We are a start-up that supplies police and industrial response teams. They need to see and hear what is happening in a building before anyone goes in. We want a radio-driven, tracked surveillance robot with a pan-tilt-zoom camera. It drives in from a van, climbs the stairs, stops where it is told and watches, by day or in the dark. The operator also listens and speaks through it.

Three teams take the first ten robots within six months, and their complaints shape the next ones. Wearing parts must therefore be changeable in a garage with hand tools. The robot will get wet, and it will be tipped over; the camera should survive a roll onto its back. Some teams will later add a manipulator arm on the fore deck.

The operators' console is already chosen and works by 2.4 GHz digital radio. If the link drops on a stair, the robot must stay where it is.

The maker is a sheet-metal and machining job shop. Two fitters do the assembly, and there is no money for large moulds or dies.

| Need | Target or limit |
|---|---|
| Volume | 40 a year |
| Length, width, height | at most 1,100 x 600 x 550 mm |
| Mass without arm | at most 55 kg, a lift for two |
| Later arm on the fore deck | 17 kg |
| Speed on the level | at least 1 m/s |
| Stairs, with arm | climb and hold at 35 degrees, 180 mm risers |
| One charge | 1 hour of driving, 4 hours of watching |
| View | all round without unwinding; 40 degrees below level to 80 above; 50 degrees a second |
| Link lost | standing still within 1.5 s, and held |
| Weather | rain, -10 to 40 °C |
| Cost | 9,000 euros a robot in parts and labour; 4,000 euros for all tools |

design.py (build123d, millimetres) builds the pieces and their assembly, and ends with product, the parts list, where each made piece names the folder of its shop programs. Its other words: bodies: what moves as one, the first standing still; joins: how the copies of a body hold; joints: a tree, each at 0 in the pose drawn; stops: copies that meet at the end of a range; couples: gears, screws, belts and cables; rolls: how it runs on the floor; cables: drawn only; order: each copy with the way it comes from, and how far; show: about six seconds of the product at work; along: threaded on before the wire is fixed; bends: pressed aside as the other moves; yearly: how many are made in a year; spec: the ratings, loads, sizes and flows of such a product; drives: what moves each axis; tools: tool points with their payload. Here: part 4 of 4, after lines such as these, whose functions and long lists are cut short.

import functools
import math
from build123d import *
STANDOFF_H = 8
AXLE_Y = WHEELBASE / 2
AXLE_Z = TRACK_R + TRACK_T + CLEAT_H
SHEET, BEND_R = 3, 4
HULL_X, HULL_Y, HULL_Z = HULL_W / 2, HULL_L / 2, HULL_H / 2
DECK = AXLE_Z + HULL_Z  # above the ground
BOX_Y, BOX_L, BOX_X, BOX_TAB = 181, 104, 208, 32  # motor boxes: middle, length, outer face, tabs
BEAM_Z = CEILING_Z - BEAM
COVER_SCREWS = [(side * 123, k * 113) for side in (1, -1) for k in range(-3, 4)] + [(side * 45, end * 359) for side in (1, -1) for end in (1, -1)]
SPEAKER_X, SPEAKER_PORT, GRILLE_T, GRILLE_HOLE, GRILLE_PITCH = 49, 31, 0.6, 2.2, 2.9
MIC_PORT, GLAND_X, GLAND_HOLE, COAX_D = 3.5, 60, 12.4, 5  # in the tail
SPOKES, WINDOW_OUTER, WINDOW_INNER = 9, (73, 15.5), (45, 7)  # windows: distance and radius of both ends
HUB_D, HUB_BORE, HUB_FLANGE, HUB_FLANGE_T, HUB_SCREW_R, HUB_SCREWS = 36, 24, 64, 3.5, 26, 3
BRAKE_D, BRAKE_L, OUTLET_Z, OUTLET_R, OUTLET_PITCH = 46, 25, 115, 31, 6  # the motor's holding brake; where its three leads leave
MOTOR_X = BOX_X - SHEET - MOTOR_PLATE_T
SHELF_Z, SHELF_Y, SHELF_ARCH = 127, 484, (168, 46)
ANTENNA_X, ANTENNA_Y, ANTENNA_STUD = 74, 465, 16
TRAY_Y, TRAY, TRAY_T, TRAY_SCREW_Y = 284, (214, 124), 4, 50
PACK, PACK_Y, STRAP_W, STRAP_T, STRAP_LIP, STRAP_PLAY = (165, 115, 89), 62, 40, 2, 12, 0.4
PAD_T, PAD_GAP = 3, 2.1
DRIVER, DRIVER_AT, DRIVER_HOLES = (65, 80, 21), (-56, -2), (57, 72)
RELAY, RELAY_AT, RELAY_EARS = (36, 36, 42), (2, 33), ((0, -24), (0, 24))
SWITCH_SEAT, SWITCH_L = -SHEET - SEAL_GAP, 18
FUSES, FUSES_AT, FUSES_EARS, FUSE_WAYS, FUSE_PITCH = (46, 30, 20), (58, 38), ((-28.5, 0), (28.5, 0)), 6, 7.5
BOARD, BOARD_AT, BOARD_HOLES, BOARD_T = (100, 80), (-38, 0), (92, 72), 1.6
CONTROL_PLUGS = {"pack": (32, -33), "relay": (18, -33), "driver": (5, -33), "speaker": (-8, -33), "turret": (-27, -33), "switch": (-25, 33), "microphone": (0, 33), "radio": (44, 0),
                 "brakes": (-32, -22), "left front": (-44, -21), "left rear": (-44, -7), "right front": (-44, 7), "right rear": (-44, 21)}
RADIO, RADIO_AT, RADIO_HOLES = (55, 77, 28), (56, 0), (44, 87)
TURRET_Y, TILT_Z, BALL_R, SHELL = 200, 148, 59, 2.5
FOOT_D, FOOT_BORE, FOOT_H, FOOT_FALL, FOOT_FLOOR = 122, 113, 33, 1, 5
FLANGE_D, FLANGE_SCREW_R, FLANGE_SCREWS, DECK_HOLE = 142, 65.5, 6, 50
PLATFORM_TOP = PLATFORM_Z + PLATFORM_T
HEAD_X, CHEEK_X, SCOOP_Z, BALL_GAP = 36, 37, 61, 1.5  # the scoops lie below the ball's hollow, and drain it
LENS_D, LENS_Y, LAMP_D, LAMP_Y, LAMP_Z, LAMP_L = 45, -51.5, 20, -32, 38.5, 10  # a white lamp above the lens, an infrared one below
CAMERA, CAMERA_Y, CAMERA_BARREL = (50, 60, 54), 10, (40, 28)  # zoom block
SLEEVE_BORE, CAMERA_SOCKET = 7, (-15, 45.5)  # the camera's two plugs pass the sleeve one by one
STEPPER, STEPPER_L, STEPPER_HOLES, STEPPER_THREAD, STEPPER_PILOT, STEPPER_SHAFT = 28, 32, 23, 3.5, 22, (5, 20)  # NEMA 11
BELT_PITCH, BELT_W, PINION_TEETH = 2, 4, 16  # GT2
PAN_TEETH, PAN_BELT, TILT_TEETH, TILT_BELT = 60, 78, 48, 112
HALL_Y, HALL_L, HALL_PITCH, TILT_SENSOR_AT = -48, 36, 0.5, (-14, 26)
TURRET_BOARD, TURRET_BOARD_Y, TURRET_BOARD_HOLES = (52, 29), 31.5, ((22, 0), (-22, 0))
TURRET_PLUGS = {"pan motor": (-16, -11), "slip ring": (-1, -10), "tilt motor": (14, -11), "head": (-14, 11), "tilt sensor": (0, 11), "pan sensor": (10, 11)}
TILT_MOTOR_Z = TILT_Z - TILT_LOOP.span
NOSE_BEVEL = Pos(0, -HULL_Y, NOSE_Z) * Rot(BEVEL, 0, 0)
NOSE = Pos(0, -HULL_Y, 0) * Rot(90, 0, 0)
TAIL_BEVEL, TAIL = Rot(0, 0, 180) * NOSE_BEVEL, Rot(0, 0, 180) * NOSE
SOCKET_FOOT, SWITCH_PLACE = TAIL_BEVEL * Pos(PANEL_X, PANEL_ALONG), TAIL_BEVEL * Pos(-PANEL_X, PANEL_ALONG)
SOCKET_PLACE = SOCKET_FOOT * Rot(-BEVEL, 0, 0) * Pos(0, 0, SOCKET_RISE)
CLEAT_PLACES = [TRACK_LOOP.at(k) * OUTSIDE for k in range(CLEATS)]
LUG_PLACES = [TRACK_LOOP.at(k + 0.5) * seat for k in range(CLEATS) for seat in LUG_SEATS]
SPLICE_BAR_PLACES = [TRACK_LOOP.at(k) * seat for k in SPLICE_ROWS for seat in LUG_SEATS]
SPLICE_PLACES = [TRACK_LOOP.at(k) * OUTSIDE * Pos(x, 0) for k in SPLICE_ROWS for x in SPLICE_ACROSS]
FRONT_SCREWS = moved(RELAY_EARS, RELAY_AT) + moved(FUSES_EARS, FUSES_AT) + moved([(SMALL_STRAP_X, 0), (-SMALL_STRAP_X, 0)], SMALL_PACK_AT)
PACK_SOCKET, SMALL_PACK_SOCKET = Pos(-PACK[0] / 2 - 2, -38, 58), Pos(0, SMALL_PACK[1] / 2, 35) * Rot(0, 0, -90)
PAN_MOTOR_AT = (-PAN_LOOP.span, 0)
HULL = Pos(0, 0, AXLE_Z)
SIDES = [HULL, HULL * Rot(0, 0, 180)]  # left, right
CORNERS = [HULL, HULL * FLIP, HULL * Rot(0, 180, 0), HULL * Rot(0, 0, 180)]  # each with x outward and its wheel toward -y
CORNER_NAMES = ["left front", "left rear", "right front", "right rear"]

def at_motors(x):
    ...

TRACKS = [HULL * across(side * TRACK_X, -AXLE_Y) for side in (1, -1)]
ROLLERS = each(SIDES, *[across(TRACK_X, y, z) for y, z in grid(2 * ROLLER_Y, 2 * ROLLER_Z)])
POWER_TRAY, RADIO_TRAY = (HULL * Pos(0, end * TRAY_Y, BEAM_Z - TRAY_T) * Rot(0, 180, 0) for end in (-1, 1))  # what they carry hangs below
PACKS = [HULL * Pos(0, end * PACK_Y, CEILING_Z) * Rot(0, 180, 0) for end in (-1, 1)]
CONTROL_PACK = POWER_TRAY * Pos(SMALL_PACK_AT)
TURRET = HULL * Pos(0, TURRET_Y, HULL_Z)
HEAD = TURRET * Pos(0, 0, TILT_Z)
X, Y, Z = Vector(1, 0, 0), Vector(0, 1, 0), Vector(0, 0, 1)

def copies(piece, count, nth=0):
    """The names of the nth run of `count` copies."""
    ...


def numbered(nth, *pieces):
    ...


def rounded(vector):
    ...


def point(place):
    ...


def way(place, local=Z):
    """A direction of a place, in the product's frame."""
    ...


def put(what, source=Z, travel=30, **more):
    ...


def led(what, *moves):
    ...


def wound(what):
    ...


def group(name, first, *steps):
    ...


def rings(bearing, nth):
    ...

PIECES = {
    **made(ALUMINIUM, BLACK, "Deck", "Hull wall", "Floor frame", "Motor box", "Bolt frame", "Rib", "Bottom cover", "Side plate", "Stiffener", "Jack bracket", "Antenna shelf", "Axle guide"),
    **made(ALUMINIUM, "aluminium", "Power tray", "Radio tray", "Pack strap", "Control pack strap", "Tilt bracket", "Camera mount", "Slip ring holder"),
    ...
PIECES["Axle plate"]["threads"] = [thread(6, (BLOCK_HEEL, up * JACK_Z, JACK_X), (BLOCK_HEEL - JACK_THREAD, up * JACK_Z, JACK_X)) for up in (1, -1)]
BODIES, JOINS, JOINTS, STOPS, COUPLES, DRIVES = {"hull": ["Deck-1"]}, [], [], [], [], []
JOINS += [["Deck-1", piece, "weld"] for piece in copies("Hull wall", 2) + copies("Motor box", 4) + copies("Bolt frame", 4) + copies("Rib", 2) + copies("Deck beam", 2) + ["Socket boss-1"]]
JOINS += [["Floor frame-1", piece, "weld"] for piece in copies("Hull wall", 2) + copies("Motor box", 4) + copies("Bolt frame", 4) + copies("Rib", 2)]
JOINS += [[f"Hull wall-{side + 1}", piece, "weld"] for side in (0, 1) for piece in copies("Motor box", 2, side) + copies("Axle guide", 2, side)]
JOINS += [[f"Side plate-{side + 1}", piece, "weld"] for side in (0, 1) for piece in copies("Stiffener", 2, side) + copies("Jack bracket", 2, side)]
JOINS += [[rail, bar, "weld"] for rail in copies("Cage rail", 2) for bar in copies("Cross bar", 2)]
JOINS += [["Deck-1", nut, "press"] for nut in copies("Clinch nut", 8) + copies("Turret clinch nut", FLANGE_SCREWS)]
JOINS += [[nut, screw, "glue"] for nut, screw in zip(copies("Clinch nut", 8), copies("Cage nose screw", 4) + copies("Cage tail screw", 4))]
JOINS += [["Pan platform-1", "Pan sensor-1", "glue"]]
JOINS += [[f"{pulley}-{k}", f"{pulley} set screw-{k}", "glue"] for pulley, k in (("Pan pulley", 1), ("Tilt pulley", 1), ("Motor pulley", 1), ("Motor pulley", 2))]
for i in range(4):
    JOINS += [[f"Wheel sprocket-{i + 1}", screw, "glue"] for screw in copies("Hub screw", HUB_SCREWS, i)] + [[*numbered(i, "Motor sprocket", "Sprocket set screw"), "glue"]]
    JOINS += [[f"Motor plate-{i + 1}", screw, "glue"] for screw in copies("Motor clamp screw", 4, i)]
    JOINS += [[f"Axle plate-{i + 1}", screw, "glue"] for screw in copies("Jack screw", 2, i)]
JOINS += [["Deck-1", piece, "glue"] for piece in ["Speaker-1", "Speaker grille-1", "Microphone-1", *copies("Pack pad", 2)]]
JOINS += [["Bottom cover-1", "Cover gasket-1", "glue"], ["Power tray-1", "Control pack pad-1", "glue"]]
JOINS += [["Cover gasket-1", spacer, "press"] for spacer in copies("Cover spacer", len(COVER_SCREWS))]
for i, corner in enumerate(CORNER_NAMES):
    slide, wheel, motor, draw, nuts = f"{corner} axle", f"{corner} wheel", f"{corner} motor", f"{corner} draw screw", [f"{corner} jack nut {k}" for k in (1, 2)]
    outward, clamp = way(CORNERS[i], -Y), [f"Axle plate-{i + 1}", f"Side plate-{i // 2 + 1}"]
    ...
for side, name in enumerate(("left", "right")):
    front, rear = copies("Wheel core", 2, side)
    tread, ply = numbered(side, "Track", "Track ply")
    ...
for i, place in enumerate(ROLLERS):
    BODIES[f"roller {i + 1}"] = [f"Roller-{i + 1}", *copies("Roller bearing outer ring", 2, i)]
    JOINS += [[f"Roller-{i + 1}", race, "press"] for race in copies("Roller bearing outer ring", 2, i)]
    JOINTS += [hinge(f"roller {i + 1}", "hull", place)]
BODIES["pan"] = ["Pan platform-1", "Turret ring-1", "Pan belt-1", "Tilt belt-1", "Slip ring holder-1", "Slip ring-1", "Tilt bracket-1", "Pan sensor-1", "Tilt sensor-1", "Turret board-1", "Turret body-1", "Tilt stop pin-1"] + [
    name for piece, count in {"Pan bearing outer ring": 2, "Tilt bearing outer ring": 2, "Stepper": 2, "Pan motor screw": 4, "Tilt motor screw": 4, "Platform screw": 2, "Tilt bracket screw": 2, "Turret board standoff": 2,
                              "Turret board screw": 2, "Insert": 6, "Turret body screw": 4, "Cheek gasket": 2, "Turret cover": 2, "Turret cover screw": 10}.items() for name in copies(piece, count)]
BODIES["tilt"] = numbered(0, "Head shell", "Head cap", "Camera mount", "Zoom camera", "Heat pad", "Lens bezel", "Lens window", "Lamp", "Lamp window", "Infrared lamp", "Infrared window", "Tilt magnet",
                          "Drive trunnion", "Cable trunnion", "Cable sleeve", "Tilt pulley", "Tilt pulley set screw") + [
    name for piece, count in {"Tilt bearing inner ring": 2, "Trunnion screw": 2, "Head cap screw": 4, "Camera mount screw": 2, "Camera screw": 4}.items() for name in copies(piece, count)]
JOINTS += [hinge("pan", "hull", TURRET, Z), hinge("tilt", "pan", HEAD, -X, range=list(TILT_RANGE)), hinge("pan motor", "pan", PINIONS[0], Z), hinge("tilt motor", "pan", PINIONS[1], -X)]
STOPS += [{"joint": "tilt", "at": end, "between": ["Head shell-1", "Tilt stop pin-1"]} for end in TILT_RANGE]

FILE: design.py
for i, (axis, teeth) in enumerate((("pan", PAN_TEETH), ("tilt", TILT_TEETH))):
    BODIES[f"{axis} motor"] = numbered(i, "Stepper shaft", "Motor pulley", "Motor pulley set screw")
    COUPLES += [{"follows": f"{axis} motor", "drive": axis, "between": [f"Motor pulley-{i + 1}", f"{axis.title()} pulley-1"], "belt": f"{axis.title()} belt-1"}]
    DRIVES += [{"joint": axis, "by": numbered(i, "Stepper", "Stepper shaft"), "rated": round(0.04 * teeth / PINION_TEETH, 2), "peak": round(0.055 * teeth / PINION_TEETH, 2), "speed": 60, "brake": False}]
JOINS += [["Pan platform-1", "Turret ring-1", "glue"], ["Turret foot-1", "Pan magnet-1", "glue"], ["Pan post-1", "Slip ring stem-1", "glue"], ["Pan post-1", "Circlip-1", "snap"], ["Turret body-1", "Tilt sensor-1", "glue"]]
JOINS += [["Slip ring holder-1", "Slip ring-1", "glue"]] + [["Turret body-1", piece, "glue"] for piece in ["Tilt stop pin-1", *copies("Cheek gasket", 2)]]
JOINS += [["Pan platform-1", race, "glue"] for race in copies("Pan bearing outer ring", 2)] + [["Pan post-1", race, "press"] for race in copies("Pan bearing inner ring", 2)]
JOINS += [["Turret body-1", insert, "press"] for insert in copies("Insert", 6)]  # knurled and melted in
JOINS += [["Turret body-1", race, "glue"] for race in copies("Tilt bearing outer ring", 2)]
JOINS += [["Drive trunnion-1", "Tilt bearing inner ring-1", "glue"], ["Cable trunnion-1", "Tilt bearing inner ring-2", "glue"], ["Cable trunnion-1", "Cable sleeve-1", "glue"]]
JOINS += [["Lamp-1", "Lamp window-1", "glue"], ["Infrared lamp-1", "Infrared window-1", "glue"]]
JOINS += [["Head shell-1", piece, "glue"] for piece in numbered(0, "Lens bezel", "Lamp", "Infrared lamp", "Tilt magnet")] + [["Lens bezel-1", "Lens window-1", "glue"], ["Zoom camera-1", "Heat pad-1", "glue"]]
JOINS += [["Head shell-1", piece, "glue"] for piece in numbered(0, "Head cap", "Drive trunnion", "Cable trunnion")] + [["Pan platform-1", piece, "glue"] for piece in ("Turret body-1", "Stepper-1")]  # silicone in these screwed seams


def hull_steps():
    steps = [{"put": ["Deck-1"]}, put(copies("Clinch nut", 4), -way(NOSE_BEVEL), 10), put(copies("Clinch nut", 4, 1), -Y, 10), put(copies("Turret clinch nut", FLANGE_SCREWS), -Z, 10), put(copies("Deck beam", 2), -Z, 20),
             put("Hull wall-1", X, 120), put("Hull wall-2", -X, 120), put(copies("Rib", 2), -Z, 160), put(copies("Motor box", 4), -Z, 160), put("Floor frame-1", -Z, 50),
             put(copies("Bolt frame", 2), X), put(copies("Bolt frame", 2, 1), -X), put(copies("Axle guide", 2), X), put(copies("Axle guide", 2, 1), -X), put("Socket boss-1"),
             led("Speaker-1", Y * 100, -Z * 130), put("Speaker grille-1", -Y, 10), led("Microphone-1", -Y * 100, -Z * 130),
             put(copies("Gland", 2), Y, 10), led(copies("Gland nut", 2), -Y * 100, -Z * 130), *[wound(guard) for guard in copies("Edge guard", 4)]]
    panel = way(TAIL_BEVEL)
    return steps + [put("Switch seal-1", -panel), put("Power switch-1", -panel), put("Switch boot-1", panel), put("Socket gasket-1"), put("Charge socket-1"), put(copies("Socket screw", 4))]


def corner_steps(i):
    """Motor, axle, wheel and chain. A right motor is swung up into its box from under the left one."""
    out, ahead, corner = way(CORNERS[i], X), way(CORNERS[i], -Y), CORNER_NAMES[i]
    motor, plate, gasket, shaft = numbered(i, "Gear motor", "Motor plate", "Motor gasket", "Gear motor shaft")
    if out.X > 0:
        way_in = led(f"@{corner} motor", -out * 120, -Z * 150)
    else:
        way_in = {**led(f"@{corner} motor", X * 100 - Z * 25, -Z * 150), "turn": {"at": point(HULL * Pos(-BOX_X - 4, 0, -140)), "axis": rounded(Y), "angle": 18}}
    return [group(f"{corner} motor", [motor, shaft], put(plate, out), put(copies("Motor screw", 4, i), out), put(gasket, out)), way_in,
            put(copies("Motor clamp washer", 4, i), out), put(copies("Motor clamp screw", 4, i), out),
            put(f"Motor key-{i + 1}", -ahead, 10), put(f"Motor sprocket-{i + 1}", out, 40), led(f"Sprocket set screw-{i + 1}", -ahead * 19, out * 30),
            group(f"{corner} hub", f"Wheel hub-{i + 1}", put(rings("Wheel", 2 * i), -out), put(f"Hub tube-{i + 1}", out, 60), put(rings("Wheel", 2 * i + 1), out)),
            group(f"{corner} wheel", f"Wheel core-{i + 1}", put(f"Outer disc-{i + 1}", out), put(f"Inner disc-{i + 1}", -out), put(copies("Hub sleeve", HUB_SCREWS, i), -out, 55),
                  put(copies("Rim screw", SPOKES, i), -out, 50), put(f"@{corner} hub", out, 60), put(f"Wheel sprocket-{i + 1}", out), put(copies("Hub washer", HUB_SCREWS, i), -out),
                  put(copies("Hub screw", HUB_SCREWS, i), -out, 65), put(f"Axle-{i + 1}", -out, 100), put(f"Inner axle plate-{i + 1}", -out), put(f"Inner axle set screw-{i + 1}", -ahead)),
            put(f"@{corner} wheel", out, 120), put(f"Draw screw-{i + 1}", ahead, 40), wound(f"Chain-{i + 1}"), put(f"Axle spacer-{i + 1}", out), put(f"Nut plate-{i + 1}", out)]


def side_steps(side):
    """Side plate, tensioners and rollers."""
    out, name, corners = way(SIDES[side], X), ("left", "right")[side] + " side plate", (2 * side, 2 * side + 1)
    upper, lower = copies("Stiffener", 2, side)
    steps = [group(name, lower, put(copies("Jack bracket", 2, side)), put(upper), put(f"Side plate-{side + 1}", -out)), put(f"@{name}", out, 40),
             put(copies("Side plate washer", 14, side), out), put(copies("Side plate screw", 14, side), out)]
    for i in corners:
        ahead = way(CORNERS[i], -Y)
        steps += [put(f"Axle plate-{i + 1}", out), put(copies("Clamp washer", 2, i), out), put(copies("Clamp bolt", 2, i), out), put(f"Axle set screw-{i + 1}", ahead),
                  put(copies("Jack nut", 2, i), out), put(copies("Jack screw", 2, i), -ahead, 65)]
    for i in range(4 * side, 4 * side + 4):
        away = Z if ROLLERS[i].position.Z > AXLE_Z else -Z
        steps += [group(f"roller {i + 1}", f"Roller-{i + 1}", put(rings("Roller", 2 * i), -out), put(f"Roller tube-{i + 1}", out, 50), put(rings("Roller", 2 * i + 1), out)),
                  put(f"@roller {i + 1}", away, 50), put(numbered(i, "Inner roller spacer", "Outer roller spacer"), away, 40)]
    return steps + [put(copies("Roller bolt washer", 4, side), out), put(copies("Roller bolt", 4, side), out, 125), put(copies("Roller nut washer", 4, side), -out), put(copies("Roller nut", 4, side), -out)]


def track_steps(side):
    """The strip is built aside, and left open. With both axles drawn in and the brakes released by the controller, it is laid round the wheels, and its lap is screwed shut."""
    def set_on(piece, places):
        """One step for all copies that face the same way."""
        facing = {}
        for name, place in zip(copies(piece, len(places), side), places):
            facing.setdefault(tuple(rounded(way(TRACKS[side] * place))), []).append(name)
        return [put(names, Vector(source), 12) for source, names in facing.items()]

    tread, ply = numbered(side, "Track", "Track ply")
    strip = group(f"track {side + 1}", ply, wound(tread), *set_on("Track cleat", CLEAT_PLACES), *set_on("Splice bar", SPLICE_BAR_PLACES), *set_on("Track lug", LUG_PLACES))
    return [strip, wound(f"@track {side + 1}"), *set_on("Splice screw", SPLICE_PLACES)]


def turret_steps():
    """Each belt is hung on its motor's pulley first. The camera is plugged in before the cap goes on, and the tilt belt is tensioned before its cover, which is pressed down on its gasket as it is screwed on."""
    return [
        group("head", "Head shell-1", put("Tilt magnet-1", X, 10), put("Lens bezel-1", Y, 90), put("Lens window-1", -Y), put(numbered(0, "Lamp", "Infrared lamp"), -Y), put(numbered(0, "Lamp window", "Infrared window"), -Y),
              group("camera", "Zoom camera-1", put("Camera mount-1", -Z), put(copies("Camera screw", 4), -Z), put("Heat pad-1", Y)), put("@camera", Y, 90), put(copies("Camera mount screw", 2), Y)),
        group("tilt drive", ["Stepper-2", "Stepper shaft-2"], put("Tilt bracket-1", X), put(copies("Tilt motor screw", 4), X), put("Motor pulley-2", X), put("Motor pulley set screw-2", Y, 10), wound("Tilt belt-1")),
        group("yoke", "Turret body-1", put(copies("Insert", 4), -Z), put(copies("Insert", 2, 2), X), put(rings("Tilt", 0), X), put(rings("Tilt", 1), -X), put("Tilt sensor-1", -X),
              put("@tilt drive", -Z, 130), put(copies("Tilt bracket screw", 2), X), put("@head", Z, 130), put("Drive trunnion-1", X), put("Cable trunnion-1", -X), put("Cable sleeve-1", -X), put("Tilt stop pin-1", X),
              put("Head cap-1", Vector(0, 1, 0.7).normalized(), 60), put(copies("Head cap screw", 4), Y), put(copies("Trunnion screw", 2), Y, 50), put("Tilt pulley-1", X), put("Tilt pulley set screw-1", -Z, 8)),
        group("post", "Pan post-1", put("Pan pulley-1", Z, 40), put("Pan pulley set screw-1", X, 10)),
        group("platform", "Pan platform-1", put(rings("Pan", 1), -Z), put(rings("Pan", 0), -Z), put(["Stepper-1", "Stepper shaft-1"]), put(copies("Pan motor screw", 4), -Z),
              put("Motor pulley-1", -Z), put("Motor pulley set screw-1", X, 10), wound("Pan belt-1"), put("@post", -Z, 50), put("Circlip-1"),
              group("slip ring", ["Slip ring-1", "Slip ring stem-1"], put("Slip ring holder-1")), put("@slip ring", Z, 45), put(copies("Platform screw", 2)),
              put("Pan sensor-1", Z, 40), put(copies("Turret board standoff", 2)), put("Turret board-1"), put(copies("Turret board screw", 2)),
              put("Turret ring-1", Z, 50), put("@yoke", Z, 60), put(copies("Turret body screw", 4), -Z), put("Cheek gasket-1", X), put("Cheek gasket-2", -X),
              put("Turret cover-1", (2 * X + Z).normalized()), put("Turret cover-2", (Z - 2 * X).normalized()),
              put(copies("Turret cover screw", 5), X), put(copies("Turret cover screw", 5, 1), -X), put("O-ring-1", -Z, 10)),
        group("turret", "Turret foot-1", put("Pan magnet-1", Z, 40), put("@platform", Z, 60), put(copies("Post screw", 3), -Z)),
        put("Turret gasket-1"), put("@turret"), put(copies("Turret foot screw", FLANGE_SCREWS))]


def cage_steps():
    return [group("cage", "Cage rail-1", put(copies("Cross bar", 2), -X), put("Cage rail-2", -X)), put("@cage", Z, 320), put(copies("Cage nose screw", 4), way(NOSE_BEVEL)),
            put("Antenna shelf-1", Y), put(copies("Cage tail screw", 4) + copies("Shelf screw", 2), Y), put(copies("Antenna", 2)), put(copies("Antenna nut", 2), -Z)]


def electric_steps():
    return [group("power tray", "Power tray-1", put("Motor driver-1", -Z), put(copies("Driver screw", 4), -Z), put(numbered(0, "Relay", "Fuse block", "Control pack pad"), -Z), put("Control pack-1", -Z),
                  put("Control pack strap-1", -Z, 105), put(copies("Power tray screw", len(FRONT_SCREWS)), -Z)),
            group("radio tray", "Radio tray-1", put(copies("Control board standoff", 4), -Z), put(["Control board-1", "Radio-1"], -Z), put(copies("Control board screw", 4) + copies("Radio screw", 4), -Z)),
            put("@power tray", -Z, 150), put("@radio tray", -Z, 150), put(copies("Tray screw", 8), -Z), put(copies("Pack pad", 2), -Z, 150), put(copies("Drive pack", 2), -Z, 150),
            put(copies("Pack strap", 2), -Z, 150), put(copies("Pack strap screw", 4), -Z),
            group("cover", "Bottom cover-1", put("Cover gasket-1"), put(copies("Cover spacer", len(COVER_SCREWS)))), put("@cover", -Z, 100), put(copies("Cover screw", len(COVER_SCREWS)), -Z)]


ORDER = hull_steps() + [step for i in range(4) for step in corner_steps(i)] + side_steps(0) + side_steps(1) + turret_steps() + cage_steps() + electric_steps() + track_steps(0) + track_steps(1)


def cable(d, finish, frame, corners, body="hull", onward=()):
    """A run through corners of `frame`, with round bends; the corners `onward` tilt with the head."""
    bodies = [body] * len(corners) + ["tilt"] * len(onward)
    corners = [(frame * Pos(corner)).position for corner in (*corners, *onward)]
    ways = [(b - a).normalized() for a, b in zip(corners, corners[1:])]
    through = [(body, corners[0], ways[0])]
    for on, corner, before, after in zip(bodies[1:], corners[1:], ways, ways[1:]):
        lead = 3.2 * d * math.tan(math.radians(before.get_angle(after)) / 2)
        through += [(on, corner - before * lead, before), (on, corner + after * lead, after)]
    return {"d": d, "finish": f"{finish} rubber", "through": [[on, rounded(at), rounded(to)] for on, at, to in [*through, (bodies[-1], corners[-1], ways[-1])]]}


def twin(frame, corners, body="hull"):
    """Two thin leads side by side: out and back, or a pair of cores for each phase of a stepper."""
    return [cable(1.4, colour, frame, [Vector(corner) + Vector(apart, apart, apart) for corner in corners], body) for colour, apart in (("red", 0.5), ("black", -0.5))]


def in_hull(place):
    return tuple((HULL.inverse() * place).position)


def control_plug(name, drop):
    """Up into a plug of the control board, from the height `drop`."""
    x, y, z = in_hull(RADIO_TRAY * Pos(BOARD_AT) * Pos(*CONTROL_PLUGS[name], STANDOFF_H + BOARD_T))
    return [(x, y, drop), (x, y, z)]


def turret_plug(name, rise):
    """Down into a plug of the turret board, from the height `rise`."""
    x, y = TURRET_PLUGS[name]
    return [(x, y + TURRET_BOARD_Y, rise), (x, y + TURRET_BOARD_Y, PLATFORM_TOP + STANDOFF_H + BOARD_T)]


def driver_terminal(k, out):
    """Out of the driver's terminal k: right motors, minus, plus, left motors."""
    x, y, z = in_hull(POWER_TRAY * Pos(DRIVER_AT) * Pos(19 - 7.6 * k, DRIVER[1] / 2 - 2, 14.5))
    return [(x, y, z), (x, y + out, z)]


def motor_outlet(i, up, out):
    """Into a terminal of the motor at corner i, from `out` before it."""
    return [in_hull(at_motors(MOTOR_X)[i] * Pos(-OUTLET_R - more, 0, -OUTLET_Z))[:2] + (up,) for more in (out, 0)]


# Rails
#   Drive, 25.6 V, 60 A: two LiFePO4 packs in parallel, each by 4 mm2 through a 30 A fuse; then 6 mm2 silicone leads through the relay to the motor driver.
#   Brakes, 25.6 V, 1.2 A: from the relay's output through a 3 A fuse to the control board, then through the power switch's second pole and a high-side switch.
#   Precharge, 25.6 V, 0.6 A: from the packs through a 2 A fuse to the control board, which charges the driver's capacitors through 47 ohm before the relay closes.
#     Brakes, precharge and their minus share a lead of 3 cores of 0.5 mm2; the board reads the voltage before and behind the relay on it.
#   Control, 11.1 V, 3 A: lithium-ion pack, 5 A fuse beside it, the power switch's first pole; it feeds relay coil, radio, audio amplifier and turret.
#   Logic, 5 V, 0.1 A: a regulator on each of the two boards.
# Loads and inputs
#   Gear motors, 4 x 4 A rated and 12.5 A peak: both of a side on one 25 A channel of the driver, by a red and a black lead of 2.5 mm2 each.
#   Holding brakes, 4 x 0.29 A, closed by their springs, and a thermistor in each motor: 4 cores from each motor to the control board, which switches both their poles and reads their return.
#   Driver input: serial line from the control board, 2 cores.
#   Stop: the relay opens the drive rail and the brakes close when the power switch is off, when the control board hears no radio for 0.5 s,
#     or when its controller stops pulsing their one-shots; coil lead of 2 cores. The brakes also close whenever the robot stands.
#     Relay, power switch, high-side and low-side switch lie in series with the brakes, so one that sticks can't hold them open.
#     The controller proves the relay's contact and both transistors at each start, the low side at each halt too, and doesn't drive if one has stuck.
#     The power switch is the stop on the robot, by 4 cores; the operator's is on the console.
#   Radio, 0.7 A: 10 cores to the control board (supply, serial, sound, Ethernet), and a coaxial lead to each antenna. Speaker and microphone: 2 cores each.
#   Turret, 1.2 A, on plugs for 2 A: 8 cores (supply, serial, Ethernet) through the slip ring to the turret board.
#   Steppers, 0.67 A a phase and half that at rest: a microstepping driver each on the turret board, a pair of cores for each phase. Home sensors: 3 cores each.
#   Zoom camera, 0.35 A, and one lamp at a time, 0.1 A: two leads of 4 cores (supply and a return for each lamp; Ethernet) through the hollow trunnion, with a pair led on from the camera to each lamp.
#     The turret board switches each return on its own, so that the infrared lamp burns without the white one.
#   Charge socket: one pair to the 10 A fuse and the minus bar, one to the control pack's 5 A fuse.
# The harness is tied to the beams and ribs' edge guards, and each lead ends in a plug or a crimped terminal; ties and plugs are not drawn
LEAD, PACK_LEAD, MAIN_LEAD, BRAKE_LEAD, POWER_LANE, SIGNAL_LANE = 3.2, 3.8, 4.6, 3, -33, 33
FUSE_X, FUSE_Y, FUSE_Z = in_hull(POWER_TRAY * Pos(*FUSES_AT, 10))
FUSE_SIDE = FUSE_X - FUSES[0] / 2
RELAY_X, RELAY_Y, RELAY_Z = in_hull(POWER_TRAY * Pos(*RELAY_AT, RELAY[2]))
SMALL_X, SMALL_Y, SMALL_Z = in_hull(CONTROL_PACK * Pos(0, 0, PAD_GAP) * SMALL_PACK_SOCKET * Pos(-4, 0))
CABLES = []
for k, (colour, up) in enumerate((("red", OUTLET_PITCH), ("black", -OUTLET_PITCH))):
    left, right = driver_terminal(4 + k, 12), driver_terminal(k, 12)
    (x, y, _), (right_x, *_) = left[1], right[1]
    CABLES += [cable(LEAD, colour, HULL, [*left, (x, y, -30), (x, y - 36, -30), *motor_outlet(0, up, 60)]),
               cable(LEAD, colour, HULL, [*driver_terminal(k, 24 - 4 * k), (right_x, y + 12 - 4 * k, -24 - 4 * k), (-82, y - 6, -24 - 4 * k), *motor_outlet(2, up, 30)])]
    for i, lane, start in ((1, 92 + 4 * k, [*driver_terminal(4 + k, 20 - 4 * k), (x, y + 8 - 4 * k, POWER_LANE), (92 + 4 * k, y + 8 - 4 * k, POWER_LANE)]),
                           (3, -92 - 4 * k, [*right, (right_x, y, POWER_LANE - 19 - 4 * k), (-92 - 4 * k, y - 6 * k, POWER_LANE - 19 - 4 * k), (-92 - 4 * k, -212, POWER_LANE)])):
        CABLES += [cable(LEAD, colour, HULL, [*start, (lane, 244 - 8 * k, POWER_LANE), *motor_outlet(i, up, 32 - 8 * k)])]
    for n, place in enumerate(PACKS):
        (x, y, z), lane = in_hull(place * Pos(0, 0, PAD_GAP) * PACK_SOCKET * Pos(-4, 8 * k - 4)), 101 + 8 * n + 4 * k
        pole = FUSE_X + (1 - 2 * n) * (12 - 8 * k)  # the fuses lie outside, the minus bar's screws between them
        CABLES += [cable(PACK_LEAD, colour, HULL, [(x, y, z), (lane, y, z), (lane, y, POWER_LANE), (lane, FUSE_Y + 28, POWER_LANE), (pole, FUSE_Y + 28, POWER_LANE - 4 * n), (pole, FUSE_Y + 28, FUSE_Z), (pole, FUSE_Y + 15, FUSE_Z)])]
CABLES += [
    cable(BRAKE_LEAD, "grey", HULL, [*motor_outlet(0, 0, 24)[::-1], (100, -236, 16), (100, -216, SIGNAL_LANE), (100, 232, SIGNAL_LANE), (104, 258, 6), *control_plug("left front", 6)]),
    cable(BRAKE_LEAD, "grey", HULL, [*motor_outlet(1, 0, 12)[::-1], (104, 232, -8), (104, 277, 0), *control_plug("left rear", 0)]),
    cable(BRAKE_LEAD, "grey", HULL, [*motor_outlet(2, 0, 14)[::-1], (-112, -226, 8), (-112, -214, SIGNAL_LANE), (-112, 236, SIGNAL_LANE), (-112, 291, -16), *control_plug("right front", -16)]),
    cable(BRAKE_LEAD, "grey", HULL, [*motor_outlet(3, 0, 12)[::-1], (-104, 232, -8), (-100, 305, -20), *control_plug("right rear", -20)]),
    cable(2.5, "red", HULL, [(RELAY_X + 7, RELAY_Y + 11, RELAY_Z), (RELAY_X + 7, RELAY_Y + 11, -19), (FUSE_X + 19, FUSE_Y + 12.5, -19), (FUSE_X + 19, FUSE_Y + 12.5, FUSE_Z - 10)]),
    cable(4, "grey", HULL, [(FUSE_SIDE, FUSE_Y + 3, FUSE_Z - 6), (-117, FUSE_Y + 3, FUSE_Z - 6), (-117, -214, SIGNAL_LANE), (-117, 226, SIGNAL_LANE), (-117, 262, -24), *control_plug("brakes", -24)]),
    cable(MAIN_LEAD, "red", HULL, [(FUSE_X, FUSE_Y - 15, FUSE_Z), (FUSE_X, FUSE_Y - 30, FUSE_Z), (FUSE_X, FUSE_Y - 30, -40), (RELAY_X - 7, RELAY_Y - 7, -40), (RELAY_X - 7, RELAY_Y - 7, RELAY_Z)]),
    cable(MAIN_LEAD, "red", HULL, [*driver_terminal(3, 15), (*driver_terminal(3, 15)[1][:2], -40), (RELAY_X + 7, RELAY_Y + 7, -40), (RELAY_X + 7, RELAY_Y + 7, RELAY_Z)]),
    cable(MAIN_LEAD, "black", HULL, [*driver_terminal(2, 15), (*driver_terminal(2, 15)[1][:2], -46), (FUSE_X + 10, FUSE_Y - 30, -46), (FUSE_X + 10, FUSE_Y - 30, FUSE_Z), (FUSE_X + 10, FUSE_Y - 15, FUSE_Z)]),
    cable(3.5, "grey", HULL, [(SMALL_X, SMALL_Y, SMALL_Z), (FUSE_X + 16, FUSE_Y - 12.5, SMALL_Z), (FUSE_X + 16, FUSE_Y - 12.5, FUSE_Z - 10)]),
    cable(4, "grey", HULL, [(FUSE_SIDE, FUSE_Y + 10, FUSE_Z), (-100, FUSE_Y + 10, SIGNAL_LANE), (-100, 226, SIGNAL_LANE), (-40, 226, 2), *control_plug("pack", 2)]),
    cable(2.5, "grey", HULL, [(RELAY_X - 7, RELAY_Y + 7, RELAY_Z), (RELAY_X - 7, RELAY_Y + 7, -13), (-106, RELAY_Y + 3, -13), (-106, -218, SIGNAL_LANE), (-106, 220, SIGNAL_LANE), (-40, 220, -4), *control_plug("relay", -4)]),
    cable(3, "grey", HULL, [in_hull(POWER_TRAY * Pos(DRIVER_AT) * Pos(0, 3 - DRIVER[1] / 2, 12.5)), (-DRIVER_AT[0], -341, 29), (112, -341, SIGNAL_LANE), (112, 222, SIGNAL_LANE), (70, 222, 12), *control_plug("driver", 4)]),
    *twin(HULL, [in_hull(HULL * NOSE * Pos(SPEAKER_X, 0, -SHEET - 10)), (SPEAKER_X, -385, 0), (116, -370, 10), (116, -330, SIGNAL_LANE), (116, 228, SIGNAL_LANE), (80, 228, 16), *control_plug("speaker", 10)]),
    *twin(HULL, [in_hull(HULL * TAIL * Pos(0, 0, -SHEET - 4.5)), (0, 385, 0), *control_plug("microphone", 8)]),
    cable(4.5, "grey", HULL, [in_hull(HULL * SWITCH_PLACE * Pos(0, 0, SWITCH_SEAT - SWITCH_L)), in_hull(HULL * SWITCH_PLACE * Pos(0, 0, -SHEET - 42)), *control_plug("switch", 10)]),
    cable(4, "blue", HULL, [in_hull(RADIO_TRAY * Pos(RADIO_AT) * Pos(0, -RADIO[1] / 2 - 2, 16)), (-RADIO_AT[0], 229, BEAM_Z - TRAY_T - 16), (-RADIO_AT[0], 229, -12), *control_plug("radio", -12)]),
    cable(4, "blue", HULL, [(0, TURRET_Y, HULL_Z), (0, TURRET_Y, 20), (20, 232, -4), *control_plug("turret", -4)]),
    cable(4.5, "grey", HULL, [in_hull(HULL * SOCKET_PLACE * Pos(4, 0, -12)), in_hull(HULL * SOCKET_PLACE * Pos(4, 0, -90)), (-104, 335, POWER_LANE), (-104, -290, POWER_LANE), (-104, -290, FUSE_Z - 4),
                              (-104, FUSE_Y - 3, FUSE_Z), (FUSE_SIDE, FUSE_Y - 3, FUSE_Z)]),
    cable(3.5, "grey", HULL, [in_hull(HULL * SOCKET_PLACE * Pos(-4, 0, -12)), in_hull(HULL * SOCKET_PLACE * Pos(-4, 0, -80)), (-111, 345, POWER_LANE), (-111, FUSE_Y - 10, POWER_LANE),
                              (-111, FUSE_Y - 10, FUSE_Z - 7), (FUSE_SIDE, FUSE_Y - 10, FUSE_Z - 7)]),
    cable(3, "blue", TURRET, [(-2, 0, PLATFORM_TOP + STRAP_T), (-2, 0, 70), *turret_plug("slip ring", 70)], "pan"),
    *twin(TURRET, [(PAN_MOTOR_AT[0], STEPPER / 2, 64), (PAN_MOTOR_AT[0], 24, 64), *turret_plug("pan motor", 64)], "pan"),
    *twin(TURRET, [(TURRET_PLUGS["tilt motor"][0], STEPPER / 2, TILT_MOTOR_Z), *turret_plug("tilt motor", TILT_MOTOR_Z)], "pan"),
    cable(1.6, "grey", TURRET, [(0, HALL_Y, FOOT_FLOOR + 4 + HALL_L), (0, HALL_Y, 76), (-12, -26, 76), (-12, 30, 76), *turret_plug("pan sensor", 76)], "pan"),
    cable(1.6, "grey", TURRET, [(-CHEEK_X - SHELL - 1.5, TILT_SENSOR_AT[0], TILT_Z - TILT_SENSOR_AT[1] - 5), (-CHEEK_X - SHELL - 1.5, TILT_SENSOR_AT[0], 80), (-20, 30, 80), *turret_plug("tilt sensor", 80)], "pan"),
    cable(1.6, "grey", HEAD, [(0, 0, CAMERA[2] / 2), (0, 0, LAMP_Z), (0, LAMP_Y + LAMP_L, LAMP_Z)], "tilt"),
    cable(1.6, "grey", HEAD, [(0, 22, -CAMERA[2] / 2), (0, 22, -46), (0, 6, -46), (0, -8, -LAMP_Z), (0, LAMP_Y + LAMP_L, -LAMP_Z)], "tilt"),
]
for side in (1, -1):
    apart, flank, socket = 1.1 * side, -CAMERA[0] / 2 - 1.4, (CAMERA_SOCKET[1], TILT_Z + 4 * side)
    CABLES += [cable(2, "blue", TURRET, [*[(x + apart, y + apart, z) for x, y, z in turret_plug("head", 74)[::-1]], (-44, 18 + 2 * apart, 76), (-53, apart, 105), (-53, apart, TILT_Z)], "pan",
                     [(flank, apart - 0.8, TILT_Z), (flank, *socket), (CAMERA_SOCKET[0] - 3, *socket)])]
for side, k in ((-1, 12), (1, -12)):
    x, y, z = in_hull(RADIO_TRAY * Pos(RADIO_AT) * Pos(k, RADIO[1] / 2 + 8, 18))
    CABLES += [cable(COAX_D, "black", HULL, [(x, y, z), (x, y + 18, z), (side * GLAND_X, 386, 0), (side * GLAND_X, ANTENNA_Y, 0), (side * ANTENNA_X, ANTENNA_Y, 60), (side * ANTENNA_X, ANTENNA_Y, SHELF_Z - 18)])]

product = {
    "name": "Tracked surveillance robot with pan-tilt-zoom camera",
    "yearly": 40,
    "pieces": PIECES,
    "bodies": BODIES,
    "joins": JOINS,
    "joints": JOINTS,
    "stops": STOPS,
    "couples": COUPLES,
    "bends": [[f"Track ply-{i // 2 + 1}", f"Wheel core-{i + 1}"] for i in range(4)],  # an axle that slides out stretches the belt, by 0.5 % at most
    "drives": DRIVES,
    "tools": [{"on": "Lens window-1", "at": point(HEAD * Pos(0, LENS_Y, 0)), "payload_kg": 0},
              {"on": "Deck-1", "at": [0, -AXLE_Y / 2, DECK], "payload_kg": 17}],
    "rolls": {"along": [0, -1, 0], "wheels": [["left front wheel", "Wheel core-1"], ["right front wheel", "Wheel core-3"]]},  # the wheels stand on the tracks, and these on the floor
    "cables": CABLES,
    "order": ORDER,
    "show": [{"move": {"roll": 750}, "seconds": 2}, {"move": {"pan": 60, "tilt": 30}, "seconds": 1.5}, {"move": {"pan": -60, "tilt": 85}, "seconds": 2}, {"move": {"pan": 0, "tilt": 0}, "seconds": 1.5}],
    "spec": {"grams": 47000, "size": [975, 508, 475]},
}
